**Crop-spraying hexacopter, 20 litre class**

**Who needs it**
- Spraying contractors who fly their own small fleet, travel by van and pay for every repair.
- They treat wet, steep or small fields where a tractor cannot go.

**Spraying**
- 20 litres (20 kg) of liquid.
- At least 5 L/min in all, at 2 bar.
- Fine and coarse droplets in one pass, or either alone after a changeover by hand.
- Swath of 5 m or more.

**Flight**
- 52 V supply, 6.2 kW in loaded hover, 0.14 h on a charge.
- Runs on the fleet's packs: 14S, 11 Ah, 106 x 256 x 68 mm, 3.4 kg each.
- 27.5 kg with packs and an empty tank.
- Full thrust at least 1.8 times the loaded weight.
- Holds its height over the crop and warns of obstacles ahead.

**Size and handling**
- Lands on a 3.2 m square pad.
- Folded: at most 1.25 x 1.25 m, and 0.9 m high.
- One person folds it without tools.

**Environment and repair**
- Farm chemicals, dust, and hosing down after each day. The central electronics bay is to meet IP65.
- A damaged arm is changed in the field with hand tools within 30 minutes.

**Business**
- 150 machines a year.
- Build cost up to EUR 6,000 without packs. Spares should be cheap enough to carry in the van.

**Maker**
- A mid-sized equipment firm with machining, sheet metal, welding, printing and assembly. Its suppliers cover castings, forgings, extrusions, composites, plastics, rubber, electronics and finishing.

The designer's answer:

**What the numbers ask for**

1. **Energy.** 6.2 kW for 0.14 h is 870 Wh. One fleet pack holds 51.8 V x 11 Ah = 570 Wh, so I need two in parallel: 1,140 Wh.

2. **Load cases.** My mass estimate is 31.6 kg dry, or 51.6 kg full. Each of six rotors then lifts 84 N in hover, and 152 N at the 1.8 margin. I expect about 177 N at full power, and size the arms for 180 N.

**Rotors on a 3.2 m pad**

3. **Six rotors.** I keep to a 2.75 m circle, which leaves 225 mm each side for landing error.
   - Four rotors of 1.12 m would give 4% more disc area, but with one motor lost, only two opposite rotors can hold it level, and both turn the same way, so it spins.
   - Eight of 0.74 m give 9% less area, and two more of every costly part.
   - Six of 897 mm, 927 mm from the centre, leave 30 mm between tips.

4. **Direct drive.** Ideal hover power is 506^1.5 / √(2 x 1.2 x 3.79) = 3.8 kW. At 54% overall efficiency that is 7.0 kW, or 1,170 W a motor. At about 3,200 rpm this is at most 3.5 N m, against 4 rated and 8 peak, so no gearing is needed. I buy the stator and magnet ring, and make the base, shaft and bell round two 6001 bearings. The contractor can then change bearings instead of motors.

5. **Blades.** They swing on posts, so they stow along the arm. Moulded PA6-GF30 suits 900 of each hand a year, and makes a broken blade a cheap spare.

**Folding past a full-width tank**

6. **Down, not sideways.** The outer arm reaches 613 mm beyond its hinge, while the next hinge is only 370 mm away. Folded sideways, arms and rotors would have to stack at different heights. Folded down, they hang outside the tank. This sets the arm axis at 653 mm: the side arms' lamps end 9 mm above the floor. The diagonal arms stop at 82 degrees to clear the skids.

7. **Pin below, latch above.** Thrust closes the joint instead of loading the latch. Its moment is 180 N x 0.557 m = 100 N m. Over about 50 mm from pin to contact, that puts 2 kN on the 6 mm stainless pin, or 35 MPa in double shear. The latch carries the arm's weight, about 11 N m. An over-centre lever pulls with 740 N at 59 mm, giving 44 N m. Disc springs under the draw nut take up wear, and a sprung button locks the lever.

8. **Arm tubes.** All are 38.1 mm aluminium. The inner has a 1.6 mm wall, and sees 180 x 739 / 1,607 mm³ = 83 MPa at the outer root clamp. The outer has 0.9 mm, and sees 180 x 495 / 956 = 93 MPa at the hinge's mouth. Carbon laminate would be lighter. I choose aluminium for the cost aim, and because a spare is a sawn and drilled length of tube. The price is mass.

9. **Root.** Two split clamps 95 mm apart sit between 2.28 mm hub plates. The outer one takes about 1.6 kN. A key bolt sets the fold axis level.

**Liquid, legs and packs**

10. **Tank.** It is rotomoulded HDPE, since 150 a year does not repay a blow mould. The floor, but for a flat ledge in the filler's nose, falls at least 17 degrees to the sump, and only the outlet pierces it below the liquid. A bent cradle carries it on two braces between the legs. The tray's leg clamps share the load. If they took none, tank, liquid, packs and pump, 30 kg, would rest on four bolts: about 100 MPa at the brace's bolt hole, and 210 MPa at 2.1 g, against a yield of about 275. Fatigue at that hole, and a hard landing with a full tank, are still to be worked out.

11. **Packs.** They stand on a tray above the tank, near the rotors' centre, between rails and under two straps.

12. **Two kinds of spray head.** Under each rotor hang a spinning disc for fine droplets and a lance with two air-induction flat-fan nozzles for coarser ones. Nozzles alone would miss the finest range; discs alone would miss the coarser. Flow is 12 x 0.33 + 6 x 0.32 = 5.9 L/min. At 2.2 bar that is 22 W of liquid power from a 60 W pump. A push-in Y on each arm feeds both heads, and a plug in either outlet shuts one kind off.

13. **Heads that swing.** Each swings 70 degrees inward on a friction knuckle before folding. The knuckle holds 0.8 N m, about three times what a head's weight asks. Rubber sleeves let the heads give way to a knock.

**Power, leads and hoses**

14. Six motors at 3.8 kW draw 440 A for seconds, so a 4 mm board with M8 terminals feeds six arm sockets. Each pack has its own 250 A fuse and anti-spark plug. Each arm socket has its own 80 A fuse on the board, which carries the 73 A of a motor at full power. With only the packs' fuses, 500 A together, a short in one arm could burn its leads or cut all power in flight. Two power leads and a signal lead run inside each arm, with slack past the hinge. The finned controller sits on the tube in the propeller's wash. A hose runs under each arm to its Y.

15. Bought avionics include a terrain radar, an obstacle radar, a camera and satellite antennas.

**How the pieces are made**

- Hub plates, deck, tray, spray plates and propeller straps: laser-cut sheet, with clinch nuts where a thin sheet needs threads.
- Cradle, canopy brackets and controller straps: laser-cut and bent 5052, which takes tight bends.
- Tubes, legs, skids and braces: sawn and jig-drilled stock.
- Hinges, clamps, latch links and levers, pods and controller housings: milled aluminium. Cast hinges and pods would still need their bores and slits machined, so the tools would hardly pay at 900 a year.
- Motor parts, pins, bushes and posts: turned.
- Canopy: vacuum-formed 2 mm ABS on one low-cost tool.
- Blades, lances, discs, shrouds and lenses: injection moulded, with draft.
- Arm collars and seals: die-cut EPDM.

**Assembly and service**

1. Fit the bottom plate with sockets, power board and lower clamps, then lay the top plate on loosely.
2. Build each arm on the bench, complete but for its propeller and any antenna, slide it in, fit its key bolt, and tighten the root bolts when all six are in.
3. Fit the two legs on the filler's side, slide the tank unit up them, then add the other two legs, skids and hoses.
4. Add deck, avionics and canopy, then the balanced propellers, and strap in the packs.

To change an arm: take off the canopy, unscrew and lift the deck, unplug the leads and hose, slacken four root bolts and pull the key bolt. The arm fuses are soldered, so if a short has blown one, the power board is changed too: unplug its other leads, undo the two terminal screws and four board screws, and lift it out through the top plate's opening.

**Check against the brief**

- 20 litres: met; the tank holds an estimated 23.7 to the filler.
- 5 L/min at 2 bar: 5.9 by calculation; to be tested, as the pump's pressure curve is unknown.
- Fine and coarse droplets: to be tested, in both ranges. Both kinds of head are fitted. Plain 110-01 tips are usually classed as fine at 2 bar and would miss the coarse range, so the lances have air-induction tips of the same flow that work at 2 bar. The controller spins the discs whenever the pump runs, so that they are never fed at a standstill. Either kind alone: not shown, as the six plugs for the Ys are not in the model yet; they must be added and the changeover tried.
- 5 m swath: to be tested.
- 27.5 kg: missed, at an estimated 31.6 kg. Aluminium and two spray systems cost this. Arm tubes, hinges, pods and hub plates weigh only about 5 kg together, so 4.1 kg must be found across the whole machine before release. Which parts can lose it, and still be strong and cheap enough, has to be worked out; the model doesn't have this yet.
- 52 V: met, as 14 cells of 3.7 V give 51.8 V. 6.2 kW: missed, at about 7.0 kW full. Without those 4.1 kg it would be 7.0 x (47.5 / 51.6)^1.5 = 6.2 kW, with no margin on the assumed 54% efficiency, so it must then be measured.
- 0.14 h: to be tested. Holding a full tank throughout would use 86% of the packs before spraying power; spraying empties it in 3.4 minutes.
- Fleet packs: two of the given size fit the tray. The rest isn't shown: each must give 440 / 2 = 220 A at full power, and have the 250 A fuse, a protection board for parallel use and a matching plug. The buyer has to be asked.
- Thrust of 1.8: 2.1 expected; to be tested.
- 3.2 m pad: met, at 2.75 m.
- Folded size: met, at about 1.09 x 1.04 m with the latch levers open, and 0.77 m high.
- Folding by one person without tools: to be tested. Arms 2 and 6 must fold before 3 and 5, whose lances pass 5 mm away. The 9 mm floor gap needs firm, level ground, which wet or steep fields don't offer. This stays open: longer legs must raise it, for which the 0.9 m limit leaves 0.13 m, or the buyer must agree to fold it elsewhere.
- Height hold and obstacle warning: to be tested. The front radar is blind within 1.5 m.
- Chemicals, dust and hosing, and the IP65 bay: to be tested.
- Arm change in 30 minutes: to be tested, also with a blown arm fuse, when the power board is changed too.
- 150 a year: not shown. The processes were chosen for it, but the machining and assembly hours for 900 arms must be set against the maker's capacity.
- EUR 6,000 and cheap spares: not costed; every part and spare must be priced before release. Aluminium tube, the formed canopy and the rotomoulded tank serve it.
- Known weakness: an arm's fuse must blow before the packs cut out, or a short in that arm could still cut all power in flight. This is to be bench-tested before any flight.

design.py (build123d, millimetres) builds the pieces and their assembly, and ends with product, the parts list, where each made piece names the folder of its shop programs. Its other words: bodies: what moves as one, the first standing still; joins: how the copies of a body hold; joints: a tree, each at 0 in the pose drawn; stops: copies that meet at the end of a range; cables: drawn only; order: each copy with the way it comes from, and how far; show: about six seconds of the product at work; carries: the load of its use; yearly: how many are made in a year; spec: the ratings, loads, sizes and flows of such a product; drives: what moves each axis; tools: tool points with their payload; balances: it walks, flies, swims or balances. Part 1 of 5:

FILE: design.py
"""Agricultural spraying hexacopter, 20 litre class: six arms that fold down, with an atomiser and a two-nozzle lance under each rotor."""

import functools
import math

from build123d import *


# Heights of hub and arm pieces count from the level of the arms' axes; an arm's pieces lie along +x from the centre.
AXIS_HEIGHT = 653
ARM_COUNT = 6
ARM_ANGLES = [k * 360 / ARM_COUNT for k in range(ARM_COUNT)]
ROTOR_R = 927
HINGE_R = 370
CLEARANCE = {3: 3.4, 4: 4.5, 5: 5.5, 6: 6.6}
TAP_PITCH = {3: 0.5, 4: 0.7, 5: 0.8, 6: 1.0, 8: 1.25, 10: 1.5}
FIT_HOLE = 4.1  # for an M4 screw that locates
SLIT = 3.175
LEAD_IN = 0.5
RUNNING_PLAY, PIN_GRIP, SEAT_GRIP, BOND_PLAY = 0.03, 0.02, 0.02, 0.04
CLINCH_HOLE = {3: 4.2, 4: 5.4}  # for self-clinching nuts, where sheet is too thin to tap

TUBE_D, TUBE_WALL, INNER_TUBE_WALL = 38.1, 0.9, 1.6
TUBE_BORE = 38.3  # takes the stock's 0.13 of tolerance; the tubes are left bare where they are gripped
INNER_TUBE_START = 78
ARM_LEAD_D, SIGNAL_D, THIN_LEAD_D, PHASE_D, MAIN_LEAD_D, PUMP_LEAD_D = 4.5, 3, 2.5, 5.5, 8.5, 5
ARM_SEAL_R, ARM_SEAL_T, ARM_SEAL_GRIP, ARM_SEAL_WAYS = 98, 5, 0.8, [(4, -7, ARM_LEAD_D), (-4, -7, ARM_LEAD_D), (0, 7, SIGNAL_D)]  # y, z and diameter of each lead
TUBE_STOP = 8  # the shoulder in each hinge half
TUBE_CABLE_R, TUBE_CABLE_D = 772, 16  # the way up to the controller
TUBE_WIRE_R, WIRE_HOLE = 870, 5  # the atomiser's lead leaves underneath

# Hub
PLATE_T = 2.28
HUB_HALF = 22
PLATE_INSET, TOP_PLATE_INSET, SEAL_T, SEAL_SQUEEZE = 6, 10, 2, 0.7
ROOT_CLAMP_RS = (88, 183)
ROOT_CLAMP_W, ROOT_CLAMP_T, ROOT_BOLT_Y, ROOT_GAP = 60, 10, 25, 1
HUB_OPENING_R = 68
CORNERS = [(1, 1), (-1, 1), (-1, -1), (1, -1)]
HUB_SPACER_D, SPACER_THREAD, HUB_SPACER_SPOTS = 7.938, 9, [(sx * 150, sy * 86) for sx, sy in CORNERS]
POWER_BOARD_R, POWER_BOARD_T, POWER_BOARD_LIFT = 62, 4, 6
TERMINAL_X, TERMINAL_SIZE, TERMINAL_HEIGHT, LUG_T, LUG_LENGTH, LUG_TURN = 11, 16, 12, 2, 24, 15
ARM_PLUG_R, ARM_PLUG_SIZE, ARM_PLUG_PITCH, OUTLET_PLUG = 44, (10, 21, 34), 10.9, (36, 21)  # XT90 for the arms, XT30 for the two fused outlets
ARM_FUSE_R, ARM_FUSE_SIZE, ARM_FUSE_CAP = 56, (8, 12, 5), 3  # one outboard of each arm's plug
TERMINAL_PINS, TERMINAL_PITCH, TERMINAL_HOLE, ARM_PLUG_HOLE = 6, 2.54, 1.7, 4.8
POWER_BOARD_SPOTS = [(sx * 46, sy * 27) for sx, sy in CORNERS]
LEAD_HOLE, LEAD_HOLE_D = (-14, -124), 28
MAIN_WAY, THIN_WAYS, PUMP_WAY = (5, 4), [(-7, -6), (0, -10), (7, -6)], (0, -4)  # the leads' holes in the grommets
LEAD_CLIP_SPOT, LEAD_CLIP_D, LEAD_CLIP_LIFT = (10, -88), 17.2, 15  # takes the pull of the main leads off their terminals
ARM_WINDOW = (68, 24)
LOOM_WINDOW = [(88, 44, 6), (164, 44, 6), (131, 80, 6), (119, 127, 5), (88, 72, 6)]
DECK_SIZE, DECK_T, DECK_LIFT = (150, 128), 1.21, 25
DECK_SPOTS = [(sx * 66, sy * 38) for sx, sy in CORNERS]
CASES = {"Flight controller": (72, 48, 17, 4, 2), "Power module": (54, 32, 14, 2, 1), "Receiver": (46, 30, 12, 2, 1), "Radio": (62, 52, 24, 3, 1), "Bus hub": (56, 60, 14, 5, 1)}
SOCKET_DEPTH = 4  # each case: length, width, height, and the sockets and rows of sockets in each end
MANIFOLD_SPOTS, MANIFOLD_T = [(13, 7.5), (-13, -7.5)], 21
FRONT_RADAR_X, FRONT_RADAR_SPAN = 160, 26
FRONT_RADAR_SPOTS = [(FRONT_RADAR_X, FRONT_RADAR_SPAN), (FRONT_RADAR_X, -FRONT_RADAR_SPAN)]
COLLAR_R, COLLAR_T, COLLAR_START, COLLAR_GRIP, COLLAR_WIRE, COLLAR_WIRE_D = 24, 8, 201, 0.5, (18, -16.5), 4
COLLAR_PLUG_D, COLLAR_PLUG_DEPTH, COLLAR_PLUG_LIP = 4.6, 4, 1  # shuts each collar's lead hole

# Canopy
CANOPY_WALL, CANOPY_DRAFT, CANOPY_RIM = 2, 3, -26
CANOPY_QUARTER = [(209, 0), (209, 40), (157, 104), (136, 163), (81, 195), (65, 201), (0, 201)]
CANOPY_CORNER = 12
SHOULDER_TOP, SHOULDER_CURVE = 42, 2200
SWELL_TOP, SWELL_CURVE, SWELL_BLEND = 61, 480, 150  # the shoulder swells up to the middle of the dome's sides
DOME_PLAN = [(-179, 0, 600), (-171, 93, 48), (0, 104, 1200), (177, 88, 42), (187, 0, 300)]
DOME_DRAFT, DOME_EDGE = 8, 14
DOME_CROWN = [(-190, 80), (-130, 107), (-60, 114), (10, 111), (80, 101), (140, 85), (200, 57)]  # x, height
DOME_SECTION = [(0, 0), (30, 0.05), (55, 0.25), (80, 0.62), (105, 1.05)]  # y, fall toward the eaves
DOME_EAVES = 52
CANOPY_SCREW_Z = -12
CANOPY_BRACKET_T, CANOPY_BRACKET_W, CANOPY_BRACKET_FOOT, CANOPY_BRACKET_LEG = 3.04, 18, 22, 16
CANOPY_BRACKET_SPOTS = [(4.5, 183), (-4.5, 183)]

# Landing gear
LEG_D, LEG_WALL, SKID_WALL, LEG_BORE = 20.637, 1.2, 0.9, 20.9  # the bore takes the stock's 0.2 of tolerance and ovality
LEG_LEAN, SKID_Y, SKID_LENGTH, FOAM_D = 18, 350, 630, 36
LEG_X = ROOT_CLAMP_RS[1] * math.cos(math.radians(60)) + ROOT_BOLT_Y * math.sin(math.radians(60))
FOAM_END, FOAM_MIDDLE, FOAM_WALL = 160, 174, 8
SOCKET_D, SOCKET_SEAT, SOCKET_LENGTH, SOCKET_PAD, SOCKET_REACH = 28, 15, 45, 6, 34
SOCKET_SCREWS, SOCKET_THREAD = [(8, 26), (-8, 26)], 8.5
TEE_D, TEE_BELOW, TEE_SEAT, TEE_ABOVE, TEE_NOSE, TEE_DOME = 28, 13, 13, 44, 5, 12  # the foam stands 4.4 proud of the tees
LEG_BOLT_IN = 15
LEG_CLAMP_T, LEG_CLAMP_R, LEG_CLAMP_PAD, LEG_CLAMP_REACH, LEG_CLAMP_SPAN = 12, 16, 6, 45, 9
EAR_HALF, LEG_CLAMP_PINCH, LEG_TIE_Z, LEG_LEADS = 8, -18, -238, 5.2
BRACE_D, BRACE_WALL, BRACE_BORE, BRACE_Z, BRACE_SEAT, BRACE_BOLT, BRACE_NOSE = 15.875, 1.2, 16.1, -402, 17, 30, 18
RADAR_Y, RADAR_SPAN, CLIP_REACH, CLIP_T = -148, 18, 14.5, 1  # its clips and screws

# Tank and tray
TANK_WALL, TANK_EDGE, TANK_BLEND = 3, 16, 3
TROUGH_R, TROUGH_DEPTH, TROUGH_LENGTH = 30, 5, 280  # two troughs stiffen the top, under the packs' straps
TANK_TOP, TANK_WAIST, TANK_BOTTOM = -149, -267, -340
SUMP_Z, SUMP_HALF = -383, 25  # the floor falls 17 degrees or more to the outlet
TANK_HALF = {TANK_TOP: (191, 168), TANK_WAIST: (208, 176), TANK_BOTTOM: (118, 164), SUMP_Z: (SUMP_HALF, SUMP_HALF)}
NECK_Z, NOSE_TOP, NOSE_BOTTOM = -170, -198, -318
NOSE_HALF = {NOSE_TOP: (90, 286), TANK_WAIST: (97, 291), NOSE_BOTTOM: (78, 214)}
BOSS_HALF = {NECK_Z: (60, 281), -250: (63, 284)}
FILLER_Y, FILLER_HOLE = -222, 74
NECK_THREAD, NECK_PITCH, NECK_BORE, NECK_FLANGE, NECK_HEIGHT, NECK_RELIEF, GASKET_T = 84, 3, 66, 88, 19, 5, 2
NECK_LIP, NECK_ROOT, CAP_RECESS, GASKET_BORE, GASKET_SQUEEZE, VENT_D = 3, 80, 85, 64, 1, 6
CAP_D, CAP_HEIGHT, CAP_ROOF, CAP_FLUTES, FLUTE_D, FLUTE_R = 95, 19, 3, 24, 6.35, 49.5
TRAY_SIZE, TRAY_T, RIVET_NUT_FLANGE = (338, 340), 1.9, 3
RIVET_NUT_D, RIVET_NUT_LENGTH, WELD_BOSS = 7, 16, (18, 8)
CRADLE_T, CRADLE_HALF, CRADLE_Y, CRADLE_LIP, CRADLE_LIP_HALF, CRADLE_FOOT, CRADLE_WAIST = 1.52, 122, 122, 18, 76, 24, 46
CRADLE_BOLT_Y, CRADLE_HOLE, CRADLE_WINDOW_D, CRADLE_WINDOW_XS, CRADLE_SHOULDER = 108, 62, 18, range(-72, 73, 24), (8, 4)
PACK_SIZE, PACK_X, PACK_PAD, PACK_PLAY = (106, 256, 68), 54, 2, 2
STRAP_Y, STRAP_WIDTH, STRAP_T, STRAP_LAP = 70, 25, 1.2, 170
RAIL_LEG, RAIL_WALL, RAIL_LENGTH, RAIL_SCREW_IN, RAIL_SCREW_OUT = 15.875, 1.6, 176, 16, 10
STOP_LENGTH = 100
PUMP_AT, PUMP_SPOTS, PUMP_DROP = (0, 70), [(sx * 30, sy * 39) for sx, sy in CORNERS], 38
OUTLET_D, METER_AT, METER_SCREW = 20, (0, -72), -18
CAMERA_Z, CAMERA_SPAN, SENSOR_AT = -234, 27, (54, -243)
CAMERA_BRACKET_T, CAMERA_BRACKET_W, CAMERA_BRACKET_H = 2.28, 72, 14

# Fold hinge and latch; x counts from the joint face
SLEEVE_R, SLEEVE_FLAT, BLEND = 22, 21.5, 7.5
INNER_SLEEVE, OUTER_SLEEVE, HINGE_BORE = 55, 62, 33
KEEL_HALF, KEEL_Z, CREST_HALF, CREST_TOP = 12, -30, 5, 33
PIVOT_Z, PIVOT_LUG, PIVOT_D, BUSH_D = -31, 7, 6, 8
PIN_HEAD_D, PIN_HEAD_OUT, PIN_FLATS, PIN_THREAD, BUSH_FLANGE_D = 10, 3, 8, 10, 12
PIVOT_SPRING = (12, 5.2, 1.9)  # three nested disc springs press the bushes' flanges with 1600 N, which brakes the fold by 3.5 N m
TOE_Z, STOP_SCREW_Z, STOP_SCREW, SET_SCREW_TIP = -44, -40, 10, {3: 2.3, 4: 2.5}
SIDE_ARMS = (0, 3)
FOLD = [90 if k in SIDE_ARMS else 82 for k in range(ARM_COUNT)]  # the stop screws keep the diagonal arms off the skids
FORK_HALF, TONGUE_HALF, FORK_DEPTH = 6, 5, 17
CROSS_BOLT_X, PINCH_Z, PINCH_LUG, SLIT_LENGTH, ROOT_R = 38, -25.5, 16, 28, 3.3
LATCH_Z, LINK_PIVOT_X, LEVER_PIVOT_X, LATCH_PIN_D = 28, 48, -13, 4
CAM_R, CAM_THROW, CAM_PAST, HOOK_TOP = 4.5, 2.5, 11, 3
# The link hangs on a draw bolt. Its nut is set to press the disc springs by 0.4 of their 0.75 when the lever is shut: 740 N on the joint, four times what the arm's weight asks.
DRAW_LUG, DRAW_HEAD, DRAW_THREAD, DRAW_SPRING, DRAW_SPRING_FREE = 7, 8, 9, (10, 4.2, 3.95), 4.35
LATCH_GROOVE = (3.2, 0.65)  # diameter and width, for a DIN 6799 clip
LINK_HALF, LINK_GAP, LINK_R, LINK_TAIL, LINK_LIFT, LINK_BRIDGE = 8.5, 6, 4, 10, 30, (-17, -10)
LEVER_HALF, LEVER_LENGTH, LEVER_UNDER, LEVER_TOP = 5.8, 99, 6.5, 11.5
CATCH_X, CATCH_D, CATCH_MOUTH, BUTTON_D, BUTTON_TIP, BUTTON_STROKE = 31, 7, 14.8, 4, 8.5, 4  # the safety catch: a sprung button in the lever stands through a cheek of the link
CATCH_EYE_R, CATCH_EYE_TOP, CATCH_EYE_BLEND = 6, 6.5, 16  # the cheeks widen round the button
FINGER_DISH_D, FINGER_DISH_DEPTH = 19.05, 2  # a spherical dish lets a fingertip follow the button into the cheek

# Motor pod; x counts from the rotor's axis
POD_IN, POD_OUT, POD_TUBE_END, POD_TOP, POD_NECK, POD_BLEND = -45, 38, 20, 28, 18, 6
POD_WING_T, POD_SCREWS = 6, [(sx * 20, sy * 28) for sx, sy in CORNERS]
POD_SEAT, POD_SHOULDER = 26, 22.5  # the motor stands on a seat of this half length; beyond it the top is lower, and the phase wires pass there
POD_PINCH_XS, POD_PAD, SPRAY_SCREW_X, POD_WINDOW, POD_UNDERCUT = (-39, -29), 14, 8, 24, 4
BASE_D, BASE_T, BASE_PILOT_D, BASE_PILOT, BASE_RECESS, BASE_WINDOW, BASE_WINDOW_R = 94, 7, 34, 2, 2.3, 22, 32
BASE_WINDOW_ARCS = {0: 48, 90: 12, 180: 48, 270: 12}  # direction and length of each cooling window
STATOR_D, STATOR_Z, STATOR_STACK, STATOR_BORE, STATOR_SLOTS = 88, 42, 18, 34, 36
BEARING_SIZE, BEARING_ZS, BEARING_SHOULDER_D = (12, 28, 8), (26, 57), 24  # 6001
RING_D, RING_BORE, RING_Z, RING_HEIGHT, MAGNET_T, MAGNET_COUNT = 98, 94, 37, 28, 2.5, 42
BELL_D, BELL_UNDER, BELL_RIM, BELL_TOP, BELL_FLAT_D, BELL_VENTS, BELL_VENT_W = 100, 69, 72, 78, 40, 12, 9.525
BELL_STEPS = ((32, 4.5), (43, 2.3))  # outer radius and depth of the recess under the cone
SHAFT_D, SHAFT_HEAD_D, SHAFT_HEAD_T, SHAFT_END, CLIP_GROOVE, CLIP_WIDTH = 11.995, 18, 3, 22.5, 9, 1.15  # h5: it slides through the bearings
SHAFT_BORE, SHAFT_BORE_TOP, ROTOR_SPRING, HUB_RECESS = 6, 68, (16.5, 12.5), 3.2
PROP_SCREW_PCD, PROP_SCREW_ANGLE, PROP_HUB_T, BLADE_PIVOT, BLADE_POST_D = 31, 60, 6, 33.5, 12
BLADE_WASHER, BLADE_PLAY, BLADE_ROOT_T, BLADE_EYE_R, PROP_STRAP_T, PROP_STRAP_W = 1, 0.1, 10, 16, 3.04, 19
BLADE_RING, BLADE_GROOVE = (18, 3), (4, 2.2)  # an O-ring in each face of the eye, squeezed by a quarter, gives the friction; the groove's width and depth
BLADE_LAND = 1
BLADE_CORES, BLADE_CORE_W = [(11.5, 46, 9.5, 1.3), (14.5, 46, 3.3, 1), (14.5, 32, -3, 0.5)], 2.2  # from, to, y and floor of each slot that cores the root from below
BLADE_ROWS = [  # from the pivot: station, leading edge, trailing edge, pitch angle, thickness
    (6, 14, -14, 0, 9.4), (22, 16.5, -16.5, 3, 8.6), (42, 17.5, -24, 11, 6.7), (66, 18, -32, 16, 6.4), (100, 20, -36, 15, 6.5), (150, 20, -33, 13, 6.4),
    (210, 20, -27, 10, 5.7), (280, 20, -20, 8, 4.8), (345, 19, -14, 7, 3.8), (392, 16, -10, 6, 2.9), (415, 9, -8, 6, 2.1)]

# Motor controller; x counts from its inboard end
ESC_R, ESC_LENGTH, ESC_HALF, ESC_FLOOR_Z, ESC_FLOOR_T, ESC_TOP, ESC_BEVEL = 752, 116, 22, TUBE_D / 2, 1.21, 50, 3
ESC_POCKET, ESC_WALL, ESC_CEILING, ESC_BOSS, ESC_THREAD = (7.5, 106), 1.6, 44.3, 6, 6.5
ESC_STEPS = ((0, 5, 46), (108, 116, 42))  # from, to, height
ESC_GROOVE, ESC_FIN_DEPTH, ESC_FIN_XS, ESC_FIN_YS, ESC_RIB_XS = 2.381, 4, range(11, 67, 5), range(-15, 16, 5), (93, 98, 103)
ESC_SCREW_XS, ESC_SCREW_Z, ESC_FLOOR_SCREWS = (47, 89), 28, [(4, -15), (112, 15)]
FLOOR_GROMMET_Z, FLOOR_GROMMET_BORE = 16, 13  # one grommet lines the holes in floor and tube, and seals both
PHASE_Z, PHASE_YS, PHASE_HOLE, PHASE_PLUG = 31, (-8, 0, 8), 7, 8
ESC_STRAP, ESC_STRAP_T, ESC_STRAP_TOP = (37, 99), 1.21, 33
ESC_STRAP_KNEE, ESC_STRAP_GAP, ESC_STRAP_FOOT, ESC_PINCH_Z, ESC_STRAP_LUG = 16, 3, -31, -26.5, 75

# Lamp
LAMP_D, LAMP_PLUG_D, LAMP_PLUG, LAMP_FLANGE, LAMP_SPIGOT_D, LAMP_SPIGOT = 47, 35, 13, 3, 42, 3
LAMP_BOARD_D, LAMP_BOARD_T, LAMP_BORE, LENS_HEIGHT, LENS_WALL, LENS_RIM_D, LAMP_SCREW_X = 36, 1.6, 28, 15, 2, 50, 30

# Spray heads
SPRAY_OFFSET, SPRAY_PLATE_W, SPRAY_PAD, SPRAY_SQUARE, SPRAY_HOLE = 69, 28, 38, 8.5, 6
SPRAY_TAB = (4, 6)  # one stands out from each side of each pad
SOCKET_Y, SOCKET_THREAD_D, SOCKET_PITCH = -36, 8, 0.5  # the atomiser's plug
LANCE_SIDE = (-1, 1, -1, -1, 1, -1)  # the side of each arm on which its lance hangs
# Each lance is clamped at its own angle, so that those of arms 3 and 5 fold down outside those of arms 2 and 6, which are folded first
LANCE_TWIST, LANCE_INBOARD = (-30, -27, 13, 26, -13, 27), 20
MOUNT_FLANGE_D, MOUNT_FLANGE, MOUNT_D = 31, 6, 20
# Each head swings inward on a friction knuckle, and stays there while the arm is folded
STOW, KNUCKLE_DROP, KNUCKLE_CLEAR, EAR_T, KNUCKLE_PIN_R, KNUCKLE_PIN, KNUCKLE_NOTCH = 70, 17, 11, 5.5, 8, (3, 10), 3.3
KNUCKLE_WASHER, KNUCKLE_SPRING = (12, 4.2, 0.5), (10, 4.2, 0.65)  # 500 N on the washer holds 0.8 N m, three times a head's weight
STALK_D, STALK_WALL, STALK_LENGTH, STALK_GAP, STALK_COLLAR, STALK_BORE, STALK_BORE_TOP, STALK_WIRE = 14.287, 1, 90, 10, 26, 11, 16, 20
FLEX_D, FLEX_WALL, FLEX_LENGTH, FLEX_BAND = 19, 2.5, 42, 6  # a rubber sleeve lets each stalk and each lance give way to a knock
CAN_D, CAN_TOP, CAN_HEIGHT, CAN_SPIGOT, CAN_STEP_D, CAN_STEP = 42, -229, 23, 14, 38, 4
FEED_R, FEED_BORE, FEED_THREAD, FEED_ORIFICE = 15.5, 2.5, 6, 0.8
ELBOW_Z, ELBOW_LEAN, ELBOW_LENGTH, HOSE_SOCKET = 12, 60, 22, 12  # the atomiser's inlet on the stalk, and how deep a hose is pushed in
CAN_POCKET_D, CAN_POCKET, CAN_POCKET_ANGLES = 4.5, 18, [a for a in range(0, 360, 24) if 20 < a % 180 < 160]
DISC_MOTOR = (24, 18, 4)  # diameter, length, shaft
DISC_DROP, DISC_HUB, DISC_FLAT, DISC_STUD, CAN_SCREW_Z = 12.5, 9, 1.5, 5, -13
SHROUD_D, SHROUD_DROP, SHROUD_WALL, DISC_D = 85, 13, 2, 74
STEM_D, STEM_END, STEM_PLUG, TEE_EYE_T = 20, -112, 6, 2
STEM_SPIGOT, STEM_THREAD = 16, 13
LANCE_SPAN, LANCE_DROP, LANCE_ROOT_W, LANCE_TIP_W, LANCE_WALL, LANCE_DEPTH, LANCE_FLAT = 146, 46, 27, 20, 2.5, 10, 15
LANCE_LUG_Y, TIE_RS, HOSE_D = 76, (243, 672), 8
BRANCH_D, BRANCH_PITCH, BRANCH_LENGTH, BRANCH_BORE, BRANCH_TIE = 14, 13, 44, 6, 8  # a push-in Y under each outer tube, tied on this far from its inlet

# Antennas
ANTENNA_CLAMP_T, ANTENNA_CLAMP_TOP, MAST_R, MAST_D, MAST_TOP = 12, 29, 277, 9.525, 60
PUCK_GLAND = (32, 8)  # radius and height
RTK_R, RTK_ARMS, RTK_BASE_D, RTK_BASE = 296, (2, 4), 28, 12
STUD, STUD_RELIEF, STUD_ROOT = 8, 2, 4.4  # M6

ROTOR_POSE = (76, 156, 24, 101, 150, 7)
BLADE_POSE = ((0, 0), (2, -2), (-3, 4), (-3, 3), (-6, -9), (0, 6))
CLOCKWISE = (True, False) * 3

# Sizes that follow from those above
PLATE_OUT = HUB_HALF + PLATE_T
SKID_Z = FOAM_D / 2 - AXIS_HEIGHT
LEG_LENGTH = (-PLATE_OUT - SKID_Z) / math.cos(math.radians(LEG_LEAN))
LEG_BRACE_HOLE = (BRACE_Z - SKID_Z) / math.cos(math.radians(LEG_LEAN)) - TEE_SEAT
TRAY_Z = TANK_TOP + RIVET_NUT_FLANGE
TRAY_TOP = TRAY_Z + TRAY_T
SPRAY_Z = KEEL_Z - PLATE_T
BLADE_Z = BELL_TOP + PROP_HUB_T + BLADE_WASHER + BLADE_PLAY + BLADE_ROOT_T / 2
PROP_STRAP_Z = BLADE_Z + BLADE_ROOT_T / 2 + BLADE_PLAY + BLADE_WASHER
ESC_BOTTOM = ESC_FLOOR_Z + ESC_FLOOR_T
CAM_CENTRE = (CAM_THROW * math.cos(math.radians(CAM_PAST)), -CAM_THROW * math.sin(math.radians(CAM_PAST)))
CAM_REACH = CAM_R + CAM_CENTRE[0]
CAN_FOOT = CAN_STEP - CAN_HEIGHT
KNUCKLE_Z = SPRAY_Z - KNUCKLE_DROP
STALK_FLEX_Z = CAN_TOP + STALK_LENGTH + STALK_GAP / 2
STEM_FLEX_Z = STEM_END + STEM_PLUG + FLEX_LENGTH / 2
STEM_COLLAR = KNUCKLE_Z - STEM_FLEX_Z - FLEX_LENGTH / 2
CRADLE_Z = BRACE_Z + BRACE_D / 2
FLOOR_SLOPE = math.degrees(math.atan((TANK_BOTTOM - SUMP_Z) / (TANK_HALF[TANK_BOTTOM][1] - SUMP_HALF)))
PORT_Z = CRADLE_Z - PUMP_DROP
HEEL = PIVOT_Z + SLEEVE_R
UP, DOWN = (Align.CENTER, Align.CENTER, Align.MIN), (Align.CENTER, Align.CENTER, Align.MAX)


def polar(r, degrees):
    return r * math.cos(math.radians(degrees)), r * math.sin(math.radians(degrees))


def turned(point, degrees):
    spun = Vector(*point).rotate(Axis.Z, degrees)
    return spun.X, spun.Y


def leg_y(z):
    """How far from the middle a leg's axis stands at height z."""
    return SKID_Y - (z - SKID_Z) * math.tan(math.radians(LEG_LEAN))


def across(x, z, y=0):
    """The plane of a hole that runs along +y."""
    return Plane((x, y, z), x_dir=(1, 0, 0), z_dir=(0, 1, 0))


def along(x, y=0, z=0):
    """The plane of a hole that runs along +x."""
    return Plane((x, y, z), x_dir=(0, 1, 0), z_dir=(1, 0, 0))


def outline(corners, plane=Plane.XY):
    """A sketch through corners (u, v) or (u, v, radius)."""
    with BuildSketch() as flat:
        with BuildLine():
            Polyline(*[c[:2] for c in corners], close=True)
        make_face()
        for u, v, radius in (c for c in corners if len(c) > 2):
            fillet(flat.vertices().sort_by_distance((u, v, 0))[0], radius)
    return plane * flat.sketch


def tube(d, wall, length):
    with BuildSketch() as ring:
        Circle(d / 2)
        Circle(d / 2 - wall, mode=Mode.SUBTRACT)
    return extrude(ring.sketch, length, mode=Mode.PRIVATE)


def half_section(corners):
    """The sketch (radius, z) of a round piece, to revolve about Z."""
    return outline(corners, Plane.XZ)


# ---------------------------------------------------------------- canopy
def hub_plan(inset):
    """The canopy's outline at its rim, drawn in by inset."""
    quarter = CANOPY_QUARTER[1:-1]
    half = quarter + [(-x, y) for x, y in quarter[::-1]]
    with BuildSketch() as plan:
        Polygon(*half, *[(-x, -y) for x, y in half], align=None)
        fillet(plan.vertices(), CANOPY_CORNER)
        if inset:
            offset(amount=-inset)
    return plan.sketch


def dome_plan(inset, z):
    """The dome's drafted outline at height z."""
    inset += (z - SHOULDER_TOP) * math.tan(math.radians(DOME_DRAFT))
    with BuildSketch(Plane.XY.offset(z)) as plan:
        add(outline(DOME_PLAN + [(x, -y, r) for x, y, r in DOME_PLAN[-2:0:-1]]))
        offset(amount=-inset)
    return plan.sketch


def dome_roof(inset):
    """All that lies under the dome's roof."""
    falls = [(-y, fall) for y, fall in DOME_SECTION[:0:-1]] + DOME_SECTION
    roof = Face.make_surface_from_array_of_points([[(x, y, top - fall * (top - DOME_EAVES)) for y, fall in falls] for x, top in DOME_CROWN], max_deg=4)
    grid = [k / 12 for k in range(13)]
    inward = -inset * math.copysign(1, roof.normal_at(0.5, 0.5).Z)
    skin = Face.make_surface_from_array_of_points([[roof.position_at(u, v) + roof.normal_at(u, v) * inward for v in grid] for u in grid], tol=0.05)
    return Solid.extrude(skin, (0, 0, -DOME_CROWN[2][1] - 10))


@functools.cache
def canopy_body(inset, below=0):
    """The canopy as a solid; with inset, the room inside it, which runs on below the rim."""
    lean, edge = math.tan(math.radians(CANOPY_DRAFT)), 2 * CANOPY_WALL - inset
    with BuildPart() as dome:
        loft([dome_plan(inset, z) for z in (20, 120)], ruled=True)
        add(dome_roof(inset), mode=Mode.INTERSECT)
        fillet(dome.edges().filter_by(lambda e: e.bounding_box().min.Z > 30), DOME_EDGE - inset)
    with BuildPart() as body:
        loft([Pos(0, 0, z) * hub_plan(inset + (z - CANOPY_RIM) * lean) for z in (CANOPY_RIM - below, SHOULDER_TOP + 2)], ruled=True)
        with Locations(Pos(0, 0, SHOULDER_TOP - SHOULDER_CURVE) * Rot(0, 90, 0)):
            Sphere(SHOULDER_CURVE - inset, mode=Mode.INTERSECT)
        fillet(body.edges().filter_by(lambda e: e.bounding_box().min.Z > 20), edge)
        with Locations(Pos(0, 0, SWELL_TOP - SWELL_CURVE) * Rot(0, 90, 0)):
            swell = split(Sphere(SWELL_CURVE - inset, mode=Mode.PRIVATE), Plane.XY.offset(28), mode=Mode.PRIVATE)
        add(swell)
        fillet(body.edges(Select.NEW), SWELL_BLEND + inset)
        add(dome.part)
    return body.part


def collar_outline(r, bottom):
    with BuildSketch() as arch:
        Circle(r)
        split(bisect_by=Plane.XZ, keep=Keep.BOTTOM)
        Rectangle(2 * r, -bottom, align=(Align.CENTER, Align.MAX))
    return arch.sketch


def canopy_screw_place():
    """On the outside of the rear wall, square to it."""
    return Pos(0, CANOPY_QUARTER[-1][1] - (CANOPY_SCREW_Z - CANOPY_RIM) * math.tan(math.radians(CANOPY_DRAFT)), CANOPY_SCREW_Z) * Rot(CANOPY_DRAFT - 90, 0, 0)


def canopy_walls():
    """Takes the rear wall on to each wall that has a screw: the two long sides, then the four slanted ones."""
    (x0, y0), (x1, y1), rear = *CANOPY_QUARTER[1:3], Pos(0, -CANOPY_QUARTER[-1][1])
    return [Rot(0, 0, a) for a in (0, 180)] + [Pos(sx * (x0 + x1) / 2, sy * (y0 + y1) / 2) * Rot(0, 0, math.degrees(math.atan2(sy * (x0 - x1), sx * (y1 - y0))) - 90) * rear for sx, sy in CORNERS]


def make_canopy():
    with BuildPart() as canopy:
        add(canopy_body(0))
        add(canopy_body(CANOPY_WALL, 5), mode=Mode.SUBTRACT)
        notch = extrude(along(COLLAR_START - 6) * collar_outline(COLLAR_R, 2 * CANOPY_RIM), 20, mode=Mode.PRIVATE)
        screw_hole = canopy_screw_place() * Cylinder(CLEARANCE[3] / 2, 10, mode=Mode.PRIVATE)
        add([Rot(0, 0, a) * notch for a in ARM_ANGLES] + [wall * screw_hole for wall in canopy_walls()], mode=Mode.SUBTRACT)
    return canopy.part


# ---------------------------------------------------------------- tank
def tank_block(halves, inset, align):
    """A box that tapers both ways from its waist, with round edges."""
    with BuildPart() as block:
        for z, (x, y) in halves.items():
            with BuildSketch(Plane.XY.offset(z)):
                Rectangle(2 * x, 2 * y if align == Align.CENTER else y, align=(Align.CENTER, align))
        loft(ruled=True)
        if inset:
            offset(amount=-inset, kind=Kind.INTERSECTION)
        fillet(block.edges().filter_by(lambda e: align == Align.CENTER or e.center().Y < -TANK_EDGE), TANK_EDGE - inset)
    return block.part


@functools.cache
def tank_body(inset):
    """The tank, which falls to a sump and has a nose for the filler; with inset, the room inside it."""
    blocks = [tank_block(TANK_HALF, inset, Align.CENTER), tank_block(NOSE_HALF, inset, Align.MAX), tank_block(BOSS_HALF, inset, Align.MAX)]
    with BuildSketch() as trough:
        SlotCenterToCenter(TROUGH_LENGTH, 2 * (TROUGH_R + inset))
        split(bisect_by=Plane.XZ, keep=Keep.BOTTOM)
    with BuildPart() as body:
        add(blocks)
        fillet(new_edges(*blocks, combined=body.part), TANK_BLEND + inset)
        with Locations(*[(0, y, TANK_TOP + TROUGH_R - TROUGH_DEPTH) for y in (STRAP_Y, -STRAP_Y)]):
            add(revolve(trough.sketch, Axis.X, mode=Mode.PRIVATE), mode=Mode.SUBTRACT)
    return body.part


def on_nose(x, z):
    """A place on the nose's front wall, with its z pointing out."""
    slope = (NOSE_HALF[TANK_WAIST][1] - NOSE_HALF[NOSE_TOP][1]) / (NOSE_TOP - TANK_WAIST)
    return Pos(x, -NOSE_HALF[NOSE_TOP][1] - slope * (NOSE_TOP - z), z) * Rot(90 - math.degrees(math.atan(slope)), 0, 0)


def tray_screw_spots():
    return [(sx * LEG_X + side * LEG_CLAMP_SPAN, sy * (leg_y(TRAY_TOP) - LEG_CLAMP_REACH)) for sx, sy in CORNERS for side in (1, -1)]


def tank_nut_places():
    """The rivet nuts in the roof, which keep the tank down on its cradle. Below the liquid only the outlet pierces the wall."""
    return [Pos(x, y, TANK_TOP) for x, y in tray_screw_spots()]


def make_tank():
    with BuildPart() as tank:
        add(tank_body(0))
        add(tank_body(TANK_WALL), mode=Mode.SUBTRACT)
        with Locations(*tank_nut_places()):
            Cylinder(RIVET_NUT_D / 2, 4 * TANK_WALL, mode=Mode.SUBTRACT)
        with Locations((0, FILLER_Y, NECK_Z)):
            Cylinder(FILLER_HOLE / 2, 4 * TANK_WALL, mode=Mode.SUBTRACT)
        with Locations((0, 0, SUMP_Z)):
            Cylinder(OUTLET_D / 2, 4 * TANK_WALL, mode=Mode.SUBTRACT)
    return tank.part


def cradle_path():
    """The underside of one half, as (y, z): the floor, a wall that stands square to the tank's floor, and a lip that lies under it."""
    foot, up, out = Vector(CRADLE_Y, 0), Vector(*polar(1, 90 + FLOOR_SLOPE)), Vector(*polar(1, FLOOR_SLOPE))
    knee = foot + up * ((Vector(SUMP_HALF, SUMP_Z - CRADLE_Z) - foot).dot(up) - CRADLE_T)
    return [Vector(0, 0), foot, knee, knee + out * CRADLE_LIP], up, out


def cradle_nut_spots():
    """Four for the braces, four for the pump and one for the flow meter."""
    return ([(sx * LEG_X, sy * CRADLE_BOLT_Y) for sx, sy in CORNERS] + [(PUMP_AT[0] + x, PUMP_AT[1] + y) for x, y in PUMP_SPOTS]
            + [(METER_AT[0], METER_AT[1] + METER_SCREW)])


def cradle_floor():
    """The corners of the floor's cut-away at +x."""
    y = CRADLE_Y - CRADLE_FOOT
    return [(CRADLE_HALF + 1, y), (CRADLE_WAIST, y, 8), (CRADLE_WAIST, -y, 8), (CRADLE_HALF + 1, -y)]


def make_cradle():
    """Stands on both braces and bears the full tank; the pump and the flow meter hang under it."""
    t, ((_, foot, knee, tip), up, out) = CRADLE_T, cradle_path()
    inner_foot = Vector(foot.X - t * math.tan(math.radians(45 + FLOOR_SLOPE / 2)), t)
    half = [(foot, 2 * t), (knee, t), (tip,), (tip + up * t,), (knee + up * t - out * t, 2 * t), (inner_foot, t)]
    half = [(point.X, point.Y, *radius) for point, *radius in half]
    wall = Plane((0, foot.X, 0), x_dir=(-1, 0, 0), z_dir=(0, out.X, out.Y))
    height, (low, high) = (knee - foot).length, CRADLE_SHOULDER
    with BuildPart() as cradle:
        extrude(outline(half + [(-y, *rest) for y, *rest in half[::-1]], along(0)), CRADLE_HALF, both=True)
        for side in (1, -1):
            extrude(outline([(side * x, *rest) for x, *rest in cradle_floor()]), 2 * t, both=True, mode=Mode.SUBTRACT)
        shoulders = [extrude(outline([(side * x, v) for x, v in ((CRADLE_HALF, low), (CRADLE_LIP_HALF, height - high), (CRADLE_LIP_HALF, height + high), (CRADLE_HALF, height + high))], wall),
                             CRADLE_LIP + 1, both=True, mode=Mode.PRIVATE) - Box(400, 400, 2 * t, mode=Mode.PRIVATE) for side in (1, -1)]
        windows = [wall.location * Pos(x, height / 2) * Cylinder(CRADLE_WINDOW_D / 2, 4 * t, mode=Mode.PRIVATE) for x in CRADLE_WINDOW_XS]
        add([Rot(0, 0, a) * cut for a in (0, 180) for cut in shoulders + windows], mode=Mode.SUBTRACT)
        Hole(CRADLE_HOLE / 2)
        with Locations(*cradle_nut_spots()):
            Cylinder(CLINCH_HOLE[4] / 2, 4 * t, mode=Mode.SUBTRACT)
    return cradle.part


def make_filler_neck():
    """Spin-welded into the nose."""
    bore, thread, root = NECK_BORE / 2, NECK_THREAD / 2, NECK_ROOT / 2
    with BuildPart() as neck:
        revolve(half_section([(bore, -4), (FILLER_HOLE / 2 - LEAD_IN, -4), (FILLER_HOLE / 2, LEAD_IN - 4), (FILLER_HOLE / 2, 0), (NECK_FLANGE / 2, 0), (NECK_FLANGE / 2, NECK_LIP), (root, NECK_LIP),
                              (root, NECK_LIP + NECK_RELIEF), (thread, NECK_LIP + NECK_RELIEF), (thread, NECK_HEIGHT - 2), (root, NECK_HEIGHT), (bore + 2, NECK_HEIGHT), (bore + 2, NECK_HEIGHT - 2), (bore, NECK_HEIGHT - 2)]), Axis.Z)
    return neck.part


def make_filler_cap():
    """Its origin is the middle of its rim."""
    r, thread, deep = CAP_D / 2, NECK_THREAD / 2, CAP_HEIGHT - CAP_ROOF
    with BuildPart() as cap:
        revolve(half_section([(thread, 0), (r, 0), (r, CAP_HEIGHT - 2), (r - 2, CAP_HEIGHT), (VENT_D / 2, CAP_HEIGHT), (VENT_D / 2, deep), (CAP_RECESS / 2, deep),
                              (CAP_RECESS / 2, deep - NECK_RELIEF), (thread, deep - NECK_RELIEF)]), Axis.Z)
        with PolarLocations(FLUTE_R, CAP_FLUTES):
            Cylinder(FLUTE_D / 2, 3 * CAP_HEIGHT, mode=Mode.SUBTRACT)
    return cap.part


def make_cap_gasket():
    """Closed-cell polyethylene, which a hand squeezes by a third with 2.5 N m."""
    with BuildPart() as gasket:
        Cylinder(CAP_RECESS / 2 + 0.2, GASKET_T + GASKET_SQUEEZE, align=UP)
        Hole(GASKET_BORE / 2)
    return gasket.part


def tray_outline():
    with BuildSketch() as tray:
        RectangleRounded(*TRAY_SIZE, 8)
        with Locations(*tray_screw_spots()):
            Circle(CLEARANCE[5] / 2, mode=Mode.SUBTRACT)
        with GridLocations(2 * (PACK_X + PACK_SIZE[0] / 2) + 5, 2 * STRAP_Y, 2, 2):
            SlotOverall(STRAP_WIDTH + 6, 5, rotation=90, mode=Mode.SUBTRACT)
        with GridLocations(2 * PACK_X - 4, 27, 2, 9):
            SlotOverall(84, 17, mode=Mode.SUBTRACT)
        with GridLocations(TRAY_SIZE[0] - 56, 84, 2, 3):
            SlotOverall(66, 26, rotation=90, mode=Mode.SUBTRACT)
    return tray.sketch


def rail_holes(length):
    return [(side * (length / 2 - RAIL_SCREW_IN), RAIL_SCREW_OUT) for side in (1, -1)]


def rail_places():
    """A rail at each end of the packs, and the stop that they are pushed against."""
    return [Rot(0, 0, a) * Pos(0, PACK_SIZE[1] / 2 + PACK_PLAY) for a in (0, 180)] + [Pos(PACK_X + PACK_SIZE[0] / 2, 0) * Rot(0, 0, -90)]


def rail_screw_spots():
    return [tuple((place * Pos(*hole)).position)[:2] for place, length in zip(rail_places(), (RAIL_LENGTH, RAIL_LENGTH, STOP_LENGTH)) for hole in rail_holes(length)]


def make_tray():
    with BuildPart() as tray:
        extrude(tray_outline(), TRAY_T)
        with Locations(*rail_screw_spots()):
            Hole(CLINCH_HOLE[3] / 2)
    return tray.part


def make_pack_rail(length=RAIL_LENGTH):
    """An angle along x, with its corner on the axis."""
    with BuildPart() as rail:
        extrude(outline([(0, 0), (RAIL_LEG, 0), (RAIL_LEG, RAIL_WALL), (RAIL_WALL, RAIL_WALL), (RAIL_WALL, RAIL_LEG), (0, RAIL_LEG)], along(0)), length / 2, both=True)
        with Locations(*rail_holes(length)):
            Hole(CLEARANCE[3] / 2)
    return rail.part


def make_pack_stop():
    return make_pack_rail(STOP_LENGTH)


def make_pack_pad():
    """Keeps the packs from sliding."""
    with BuildPart() as pad:
        with BuildSketch():
            RectangleRounded(2 * PACK_X + PACK_SIZE[0], PACK_SIZE[1] - 4, 5)
            with GridLocations(2 * PACK_X - 4, 120, 2, 2):
                RectangleRounded(76, 96, 8, mode=Mode.SUBTRACT)
        extrude(amount=PACK_PAD)
    return pad.part


def make_camera_bracket():
    with BuildPart() as bracket:
        half, top = CAMERA_BRACKET_W / 2, CAMERA_BRACKET_H / 2
        extrude(outline([(-half, top, 4), (half, top, 4), (half, -top, 4), (16, -top, 3), (16, -34, 5), (-16, -34, 5), (-16, -top, 3), (-half, -top, 4)]), CAMERA_BRACKET_T)
        with Locations((CAMERA_SPAN, 0), (-CAMERA_SPAN, 0)):
            Hole(CLEARANCE[5] / 2)
        with Locations((9, -20), (-9, -20)):
            Hole(CLEARANCE[3] / 2)
    return bracket.part


# ---------------------------------------------------------------- blades
def blade_edges(row):
    """The leading and the trailing edge at one station, as (y, z)."""
    _, lead, trail, pitch, _ = row
    return [(y, y * math.tan(math.radians(pitch))) for y in (lead, trail)]


def blade_section(row):
    """An aerofoil with a narrow land at each edge, cambered outboard of the root."""
    station, _, _, pitch, thick = row
    (y0, z0), (y1, z1) = blade_edges(row)
    camber = 0.25 if pitch > 3 else 0
    with BuildSketch(along(station)) as foil:
        with BuildLine():
            faces = []
            for side in (1, -1):
                spots = [(y0 + (y1 - y0) * f, z0 + (z1 - z0) * f + side * BLADE_LAND / 2 + (side + camber * 2) * (thick - BLADE_LAND) / 2 * h)
                         for f, h in ((0, 0), (0.08, 0.62), (0.28, 1), (0.65, 0.58), (1, 0))]
                faces.append(Spline(*spots))
            Line(faces[0] @ 0, faces[1] @ 0)
            Line(faces[0] @ 1, faces[1] @ 1)
        make_face()
    return foil.sketch


@functools.cache
def make_blade():
    """Turns anticlockwise; its origin is the pivot. The root runs into the eye at nearly the eye's thickness."""
    post, rim, top = BLADE_POST_D / 2 + 0.15, BLADE_EYE_R, BLADE_ROOT_T / 2
    groove, (wide, deep) = BLADE_RING[0] / 2 + 0.25, BLADE_GROOVE
    with BuildPart() as blade:
        loft([blade_section(row) for row in BLADE_ROWS])
        revolve(half_section([(0, -top), (rim - 0.04, -top), (rim, 0), (rim - 0.04, top), (0, top)]), Axis.Z)
        Cylinder(post, 2 * BLADE_ROOT_T, mode=Mode.SUBTRACT)
        for mouth, floor in ((-top - 1, deep - top), (top + 1, top - deep)):  # the O-rings' grooves
            revolve(half_section([(groove - 0.08, mouth), (groove, floor), (groove + wide, floor), (groove + wide + 0.08, mouth)]), Axis.Z, mode=Mode.SUBTRACT)
        for start, end, y, floor in BLADE_CORES:
            with BuildSketch(Plane.XY.offset(floor)), Locations(((start + end) / 2, y)):
                SlotOverall(end - start, BLADE_CORE_W)
            extrude(amount=-BLADE_ROOT_T, taper=-1, mode=Mode.SUBTRACT)
    return blade.part


def make_left_blade():
    """Turns clockwise."""
    with BuildPart() as blade:
        add(mirror(make_blade(), Plane.XZ, mode=Mode.PRIVATE))
    return blade.part


# ---------------------------------------------------------------- hub
def root_bolt_spots():
    return [turned((r, side * ROOT_BOLT_Y), a) for a in ARM_ANGLES for r in ROOT_CLAMP_RS for side in (1, -1)]


def key_bolt_spots():
    """One bolt through each arm's inner clamp and its tube sets the fold's axis level, and keeps the arm in."""
    return [polar(ROOT_CLAMP_RS[0], a) for a in ARM_ANGLES]


def both_sides(spot):
    return [turned(spot, a) for a in (0, 180)]


def takes_socket(spot):
    """Whether a leg's socket serves this root bolt as its nut."""
    return abs(abs(spot[0]) - LEG_X) < 0.1


def socket_screw_spots():
    return [(sx * LEG_X + x, sy * (leg_y(-PLATE_OUT) - y)) for sx, sy in CORNERS for x, y in SOCKET_SCREWS]


def bracket_screw_spots():
    return [tuple((wall * Pos(*spot)).position)[:2] for wall in canopy_walls() for spot in CANOPY_BRACKET_SPOTS]


def bottom_plate_outline():
    with BuildSketch() as plate:
        add(hub_plan(PLATE_INSET))
        with Locations(*root_bolt_spots(), *key_bolt_spots(), *socket_screw_spots()):
            Circle(CLEARANCE[4] / 2, mode=Mode.SUBTRACT)
        with Locations(*HUB_SPACER_SPOTS, *FRONT_RADAR_SPOTS, *bracket_screw_spots()):
            Circle(CLEARANCE[3] / 2, mode=Mode.SUBTRACT)
        with Locations(*both_sides(LEAD_HOLE)):
            Circle(LEAD_HOLE_D / 2, mode=Mode.SUBTRACT)
    return plate.sketch


def make_bottom_plate():
    with BuildPart() as plate:
        extrude(bottom_plate_outline(), PLATE_T)
        with Locations(*POWER_BOARD_SPOTS, *both_sides(LEAD_CLIP_SPOT), *MANIFOLD_SPOTS):
            Hole(CLINCH_HOLE[3] / 2)
    return plate.part

def top_plate_outline():
    with BuildSketch() as plate:
        add(hub_plan(TOP_PLATE_INSET))
        add(outline([(*polar(HUB_OPENING_R + 10, a), 10) for a in ARM_ANGLES]), mode=Mode.SUBTRACT)
        with Locations(*root_bolt_spots(), *key_bolt_spots()):
            Circle(CLEARANCE[4] / 2, mode=Mode.SUBTRACT)
        with Locations(*HUB_SPACER_SPOTS):
            Circle(CLEARANCE[3] / 2, mode=Mode.SUBTRACT)
        for sx, sy in CORNERS:
            add(outline([(sx * x, sy * y, r) for x, y, r in LOOM_WINDOW[::sx * sy]]), mode=Mode.SUBTRACT)
        with PolarLocations(sum(ROOT_CLAMP_RS) / 2, ARM_COUNT):
            SlotOverall(*ARM_WINDOW, mode=Mode.SUBTRACT)
        for side in (1, -1):
            add(outline([(x, side * y, 10) for x, y in ((-18, 92), (18, 92), (58, 172), (-58, 172))[::side]]), mode=Mode.SUBTRACT)
    return plate.sketch


def make_top_plate():
    with BuildPart() as plate:
        extrude(top_plate_outline(), PLATE_T)
        with Locations(*DECK_SPOTS):
            Hole(CLINCH_HOLE[3] / 2)
    return plate.part


def make_deck():
    with BuildPart() as deck:
        with BuildSketch():
            RectangleRounded(*DECK_SIZE, 18)
            with Locations(*DECK_SPOTS):
                Circle(CLEARANCE[3] / 2, mode=Mode.SUBTRACT)
            with GridLocations(116, 1, 2, 1):
                SlotOverall(50, 16, rotation=90, mode=Mode.SUBTRACT)
        extrude(amount=DECK_T)
    return deck.part


def make_root_clamp():
    """The upper half. Two of them stand apart on the tube, so that the bolts through the plates draw them tight on it."""
    half = ROOT_CLAMP_W / 2
    with BuildPart() as clamp:
        with BuildSketch(along(0)):
            add(outline([(-half, ROOT_GAP / 2), (half, ROOT_GAP / 2), (half, HUB_HALF, 1), (-half, HUB_HALF, 1)]))
            Circle(TUBE_D / 2, mode=Mode.SUBTRACT)
        extrude(amount=ROOT_CLAMP_T / 2, both=True)
        with GridLocations(1, 2 * ROOT_BOLT_Y, 1, 2):
            Hole(CLEARANCE[4] / 2)
        Hole(FIT_HOLE / 2)
    return clamp.part


def make_arm_seal():
    """Shuts the inner tube round its three leads, so that no liquid runs into the hub."""
    with BuildPart() as seal:
        Cylinder(TUBE_D / 2 - INNER_TUBE_WALL + ARM_SEAL_GRIP, ARM_SEAL_T, align=UP)
        for y, z, d in ARM_SEAL_WAYS:
            with Locations((y, z)):
                Hole(d / 2)
    return seal.part


def make_hub_spacer():
    with BuildPart() as spacer:
        Cylinder(HUB_SPACER_D / 2, 2 * HUB_HALF)
        with Locations(Pos(0, 0, HUB_HALF), Pos(0, 0, -HUB_HALF) * Rot(180, 0, 0)):
            add(tapped(3, SPACER_THREAD), mode=Mode.SUBTRACT)
    return spacer.part


def make_canopy_seal():
    with BuildPart() as seal:
        extrude(hub_plan(CANOPY_WALL - SEAL_SQUEEZE), SEAL_T)
        extrude(hub_plan(PLATE_INSET), SEAL_T, mode=Mode.SUBTRACT)
    return seal.part


def make_arm_collar():
    with BuildPart() as collar:
        extrude(collar_outline(COLLAR_R + SEAL_SQUEEZE, -HUB_HALF), COLLAR_T)
        Hole(TUBE_D / 2 - COLLAR_GRIP)
        with Locations(COLLAR_WIRE):
            Hole(COLLAR_WIRE_D / 2)
    return collar.part


def canopy_bracket_heel():
    """Where the bracket's outside faces meet: on the bottom plate, at the canopy's inner wall."""
    return CANOPY_QUARTER[-1][1] - CANOPY_WALL - (-HUB_HALF - CANOPY_RIM) * math.tan(math.radians(CANOPY_DRAFT))


def make_canopy_bracket():
    t, heel, lean = CANOPY_BRACKET_T, canopy_bracket_heel(), 90 + CANOPY_DRAFT
    tip = Vector(heel, -HUB_HALF) + Vector(*polar(CANOPY_BRACKET_LEG, lean))
    inner_tip = tip + Vector(*polar(t, lean + 90))
    with BuildPart() as bracket:
        extrude(outline([(heel - CANOPY_BRACKET_FOOT, -HUB_HALF), (heel, -HUB_HALF, 2 * t), (tip.X, tip.Y), (inner_tip.X, inner_tip.Y),
                         (heel - t * math.tan(math.radians(lean / 2)), t - HUB_HALF, t), (heel - CANOPY_BRACKET_FOOT, t - HUB_HALF)], along(0)), CANOPY_BRACKET_W / 2, both=True)
        with Locations(canopy_screw_place(), *[Pos(x, y, -HUB_HALF) for x, y in CANOPY_BRACKET_SPOTS]):
            Cylinder(1.5, 2 * (CANOPY_WALL + 2 * t), mode=Mode.SUBTRACT)
    return bracket.part


def make_power_board():
    with BuildPart() as board:
        Cylinder(POWER_BOARD_R, POWER_BOARD_T, align=UP)
        with Locations(*POWER_BOARD_SPOTS):
            Hole(1.6)
        with GridLocations(2 * TERMINAL_X, 1, 2, 1), GridLocations(TERMINAL_PITCH, TERMINAL_PITCH, TERMINAL_PINS, TERMINAL_PINS):
            Hole(TERMINAL_HOLE / 2)
        with PolarLocations(ARM_PLUG_R, ARM_COUNT), GridLocations(1, ARM_PLUG_PITCH, 1, 2):
            Hole(ARM_PLUG_HOLE / 2)
    return board.part


# ---------------------------------------------------------------- landing gear
def tapped(d, depth):
    """A blind tapped hole that goes down from z = 0, drilled three pitches deeper."""
    core, floor = (d - TAP_PITCH[d]) / 2, -depth - 3 * TAP_PITCH[d]
    return revolve(half_section([(0, 0), (0, floor - 0.6 * core), (core, floor), (core, -depth), (d / 2, -depth), (d / 2, 0)]), Axis.Z, mode=Mode.PRIVATE)


def socket_screws():
    """The tapped holes in a socket's slanted top, which lies against the bottom plate."""
    root_bolt = next(y for x, y in root_bolt_spots() if takes_socket((x, y)) and y > 0)
    return [(0, leg_y(-PLATE_OUT) - root_bolt), *SOCKET_SCREWS]


def make_leg_socket():
    """Its z runs up the leg, and its origin lies on the bottom plate."""
    r, top = SOCKET_D / 2, Plane(Rot(LEG_LEAN, 0, 0))
    with BuildPart() as socket:
        with BuildSketch(Plane.XY.offset(-SOCKET_PAD)):
            add(outline([(-r, 0), (r, 0), (r, SOCKET_REACH, 5), (-r, SOCKET_REACH, 5)]))
        extrude(amount=SOCKET_LENGTH)
        Cylinder(r, 2 * SOCKET_LENGTH)
        split(bisect_by=top, keep=Keep.BOTTOM)
        with Locations((0, 0, -SOCKET_SEAT)):
            Cylinder(LEG_BORE / 2, SOCKET_LENGTH, align=DOWN, mode=Mode.SUBTRACT)
        chamfer(socket.faces().sort_by(Axis.Z)[0].inner_wires()[0].edges(), LEAD_IN)
        with Locations(across(0, -SOCKET_SEAT - LEG_BOLT_IN)):
            Cylinder(CLEARANCE[4] / 2, SOCKET_D + 2, mode=Mode.SUBTRACT)
        with Locations(*[top.location * Pos(*spot) for spot in socket_screws()]):
            add(tapped(4, SOCKET_THREAD), mode=Mode.SUBTRACT)
    return socket.part


def make_leg():
    length = LEG_LENGTH - SOCKET_SEAT - TEE_SEAT
    with BuildPart() as leg:
        add(tube(LEG_D, LEG_WALL, length))
        with Locations(across(0, LEG_BOLT_IN), along(0, 0, LEG_BRACE_HOLE), across(0, length - LEG_BOLT_IN)):
            Hole(CLEARANCE[4] / 2)
    return leg.part


def tee_section(bore, seat, nose):
    """nose: the corners of its closed end."""
    r, bore = TEE_D / 2, bore / 2
    return half_section([*nose, (r, TEE_ABOVE - 6), (r - 1.5, TEE_ABOVE), (bore + LEAD_IN, TEE_ABOVE), (bore, TEE_ABOVE - LEAD_IN), (bore, seat), (0, seat)])


def make_skid_tee():
    """Its z runs up the leg; the skid passes along x."""
    with BuildPart() as tee:
        revolve(tee_section(LEG_BORE, TEE_SEAT, [(0, -TEE_BELOW), (TEE_D / 2, -TEE_BELOW, TEE_DOME)]), Axis.Z)
        with Locations(along(0)):
            Hole(LEG_BORE / 2)
        with Locations(across(0, 0), across(0, TEE_SEAT + LEG_BOLT_IN)):
            Hole(CLEARANCE[4] / 2)
    return tee.part


def make_brace_tee():
    """Its z runs along the brace and its y points down; the leg leans through it."""
    with BuildPart() as tee:
        revolve(tee_section(BRACE_BORE, BRACE_SEAT, [(0, -BRACE_NOSE), (TEE_D / 2 - TEE_NOSE, -BRACE_NOSE), (TEE_D / 2, TEE_NOSE - BRACE_NOSE)]), Axis.Z)
        Cylinder(LEG_BORE / 2, 3 * TEE_D, rotation=(90 - LEG_LEAN, 0, 0), mode=Mode.SUBTRACT)
        with Locations(across(0, BRACE_BOLT), along(0)):
            Hole(CLEARANCE[4] / 2)
    return tee.part


def brace_hole_ys():
    """For the tees' bolts and the cradle's."""
    return [side * y for side in (-1, 1) for y in (leg_y(BRACE_Z) - BRACE_BOLT, CRADLE_BOLT_Y)]


def make_brace():
    """Ties a front leg to the rear one, along y."""
    half = leg_y(BRACE_Z) - BRACE_SEAT
    with BuildPart() as brace:
        with Locations(across(0, 0, -half)):
            add(tube(BRACE_D, BRACE_WALL, 2 * half))
        with Locations(*[(0, y) for y in brace_hole_ys()]):
            Hole(CLEARANCE[4] / 2)
    return brace.part


def make_skid():
    with BuildPart() as skid:
        with Locations(along(-SKID_LENGTH / 2)):
            add(tube(LEG_D, SKID_WALL, SKID_LENGTH))
        with Locations(across(LEG_X, 0), across(-LEG_X, 0)):
            Hole(CLEARANCE[4] / 2)
    return skid.part


def foam_sleeve(length):
    with BuildPart() as sleeve:
        add(tube(FOAM_D, FOAM_WALL, length))
    return sleeve.part


def make_end_sleeve():
    return foam_sleeve(FOAM_END)


def make_middle_sleeve():
    return foam_sleeve(FOAM_MIDDLE)


def make_leg_clamp():
    """Lies level on a leaning leg; its origin is where the leg's axis meets its underside."""
    centre, r, end = LEG_CLAMP_T / 2 * math.tan(math.radians(LEG_LEAN)), LEG_CLAMP_R, LEG_CLAMP_REACH + 7
    with BuildPart() as clamp:
        with BuildSketch() as plan:
            with Locations((0, centre)):
                Circle(r)
            add(outline([(-r, centre), (r, centre), (r, end, 6), (-r, end, 6)]))
            add(outline([(-EAR_HALF, 0), (-EAR_HALF, LEG_CLAMP_PINCH - 5.5, 1), (EAR_HALF, LEG_CLAMP_PINCH - 5.5, 1), (EAR_HALF, 0)]))
            fillet([v for v in plan.vertices() if abs(abs(v.X) - EAR_HALF) < 0.01 and LEG_CLAMP_PINCH < v.Y < 0], ROOT_R)
        extrude(amount=LEG_CLAMP_T)
        with Locations((0, centre + r + 2, LEG_CLAMP_PAD)):
            Box(4 * r, end, LEG_CLAMP_T, align=(Align.CENTER, Align.MIN, Align.MIN), mode=Mode.SUBTRACT)
        Cylinder(LEG_BORE / 2, 4 * LEG_CLAMP_T, rotation=(-LEG_LEAN, 0, 0), mode=Mode.SUBTRACT)
        Box(SLIT, 2 * r, 3 * LEG_CLAMP_T, align=(Align.CENTER, Align.MAX, Align.CENTER), mode=Mode.SUBTRACT)
        with Locations((LEG_CLAMP_SPAN, LEG_CLAMP_REACH), (-LEG_CLAMP_SPAN, LEG_CLAMP_REACH)):
            Hole(CLEARANCE[5] / 2)
        with Locations(along(0, LEG_CLAMP_PINCH, LEG_CLAMP_T / 2)):
            add(pinch_hole(), mode=Mode.SUBTRACT)
    return clamp.part


# ---------------------------------------------------------------- arms and hinges
def pinch_hole():
    """Clear above a slit at z = 0, and tapped M4 below it."""
    return revolve(half_section([(0, 16), (0, -16), (2, -16), (2, 0), (CLEARANCE[4] / 2, 0), (CLEARANCE[4] / 2, 16)]), Axis.Z, mode=Mode.PRIVATE)


def arm_tube(wall, length):
    return along(0) * tube(TUBE_D, wall, length)


def make_inner_tube():
    with BuildPart() as arm:
        add(arm_tube(INNER_TUBE_WALL, HINGE_R - TUBE_STOP - INNER_TUBE_START))
        with Locations(across(HINGE_R - CROSS_BOLT_X - INNER_TUBE_START, 0), Pos(ROOT_CLAMP_RS[0] - INNER_TUBE_START, 0, 0)):
            Hole(FIT_HOLE / 2)
    return arm.part
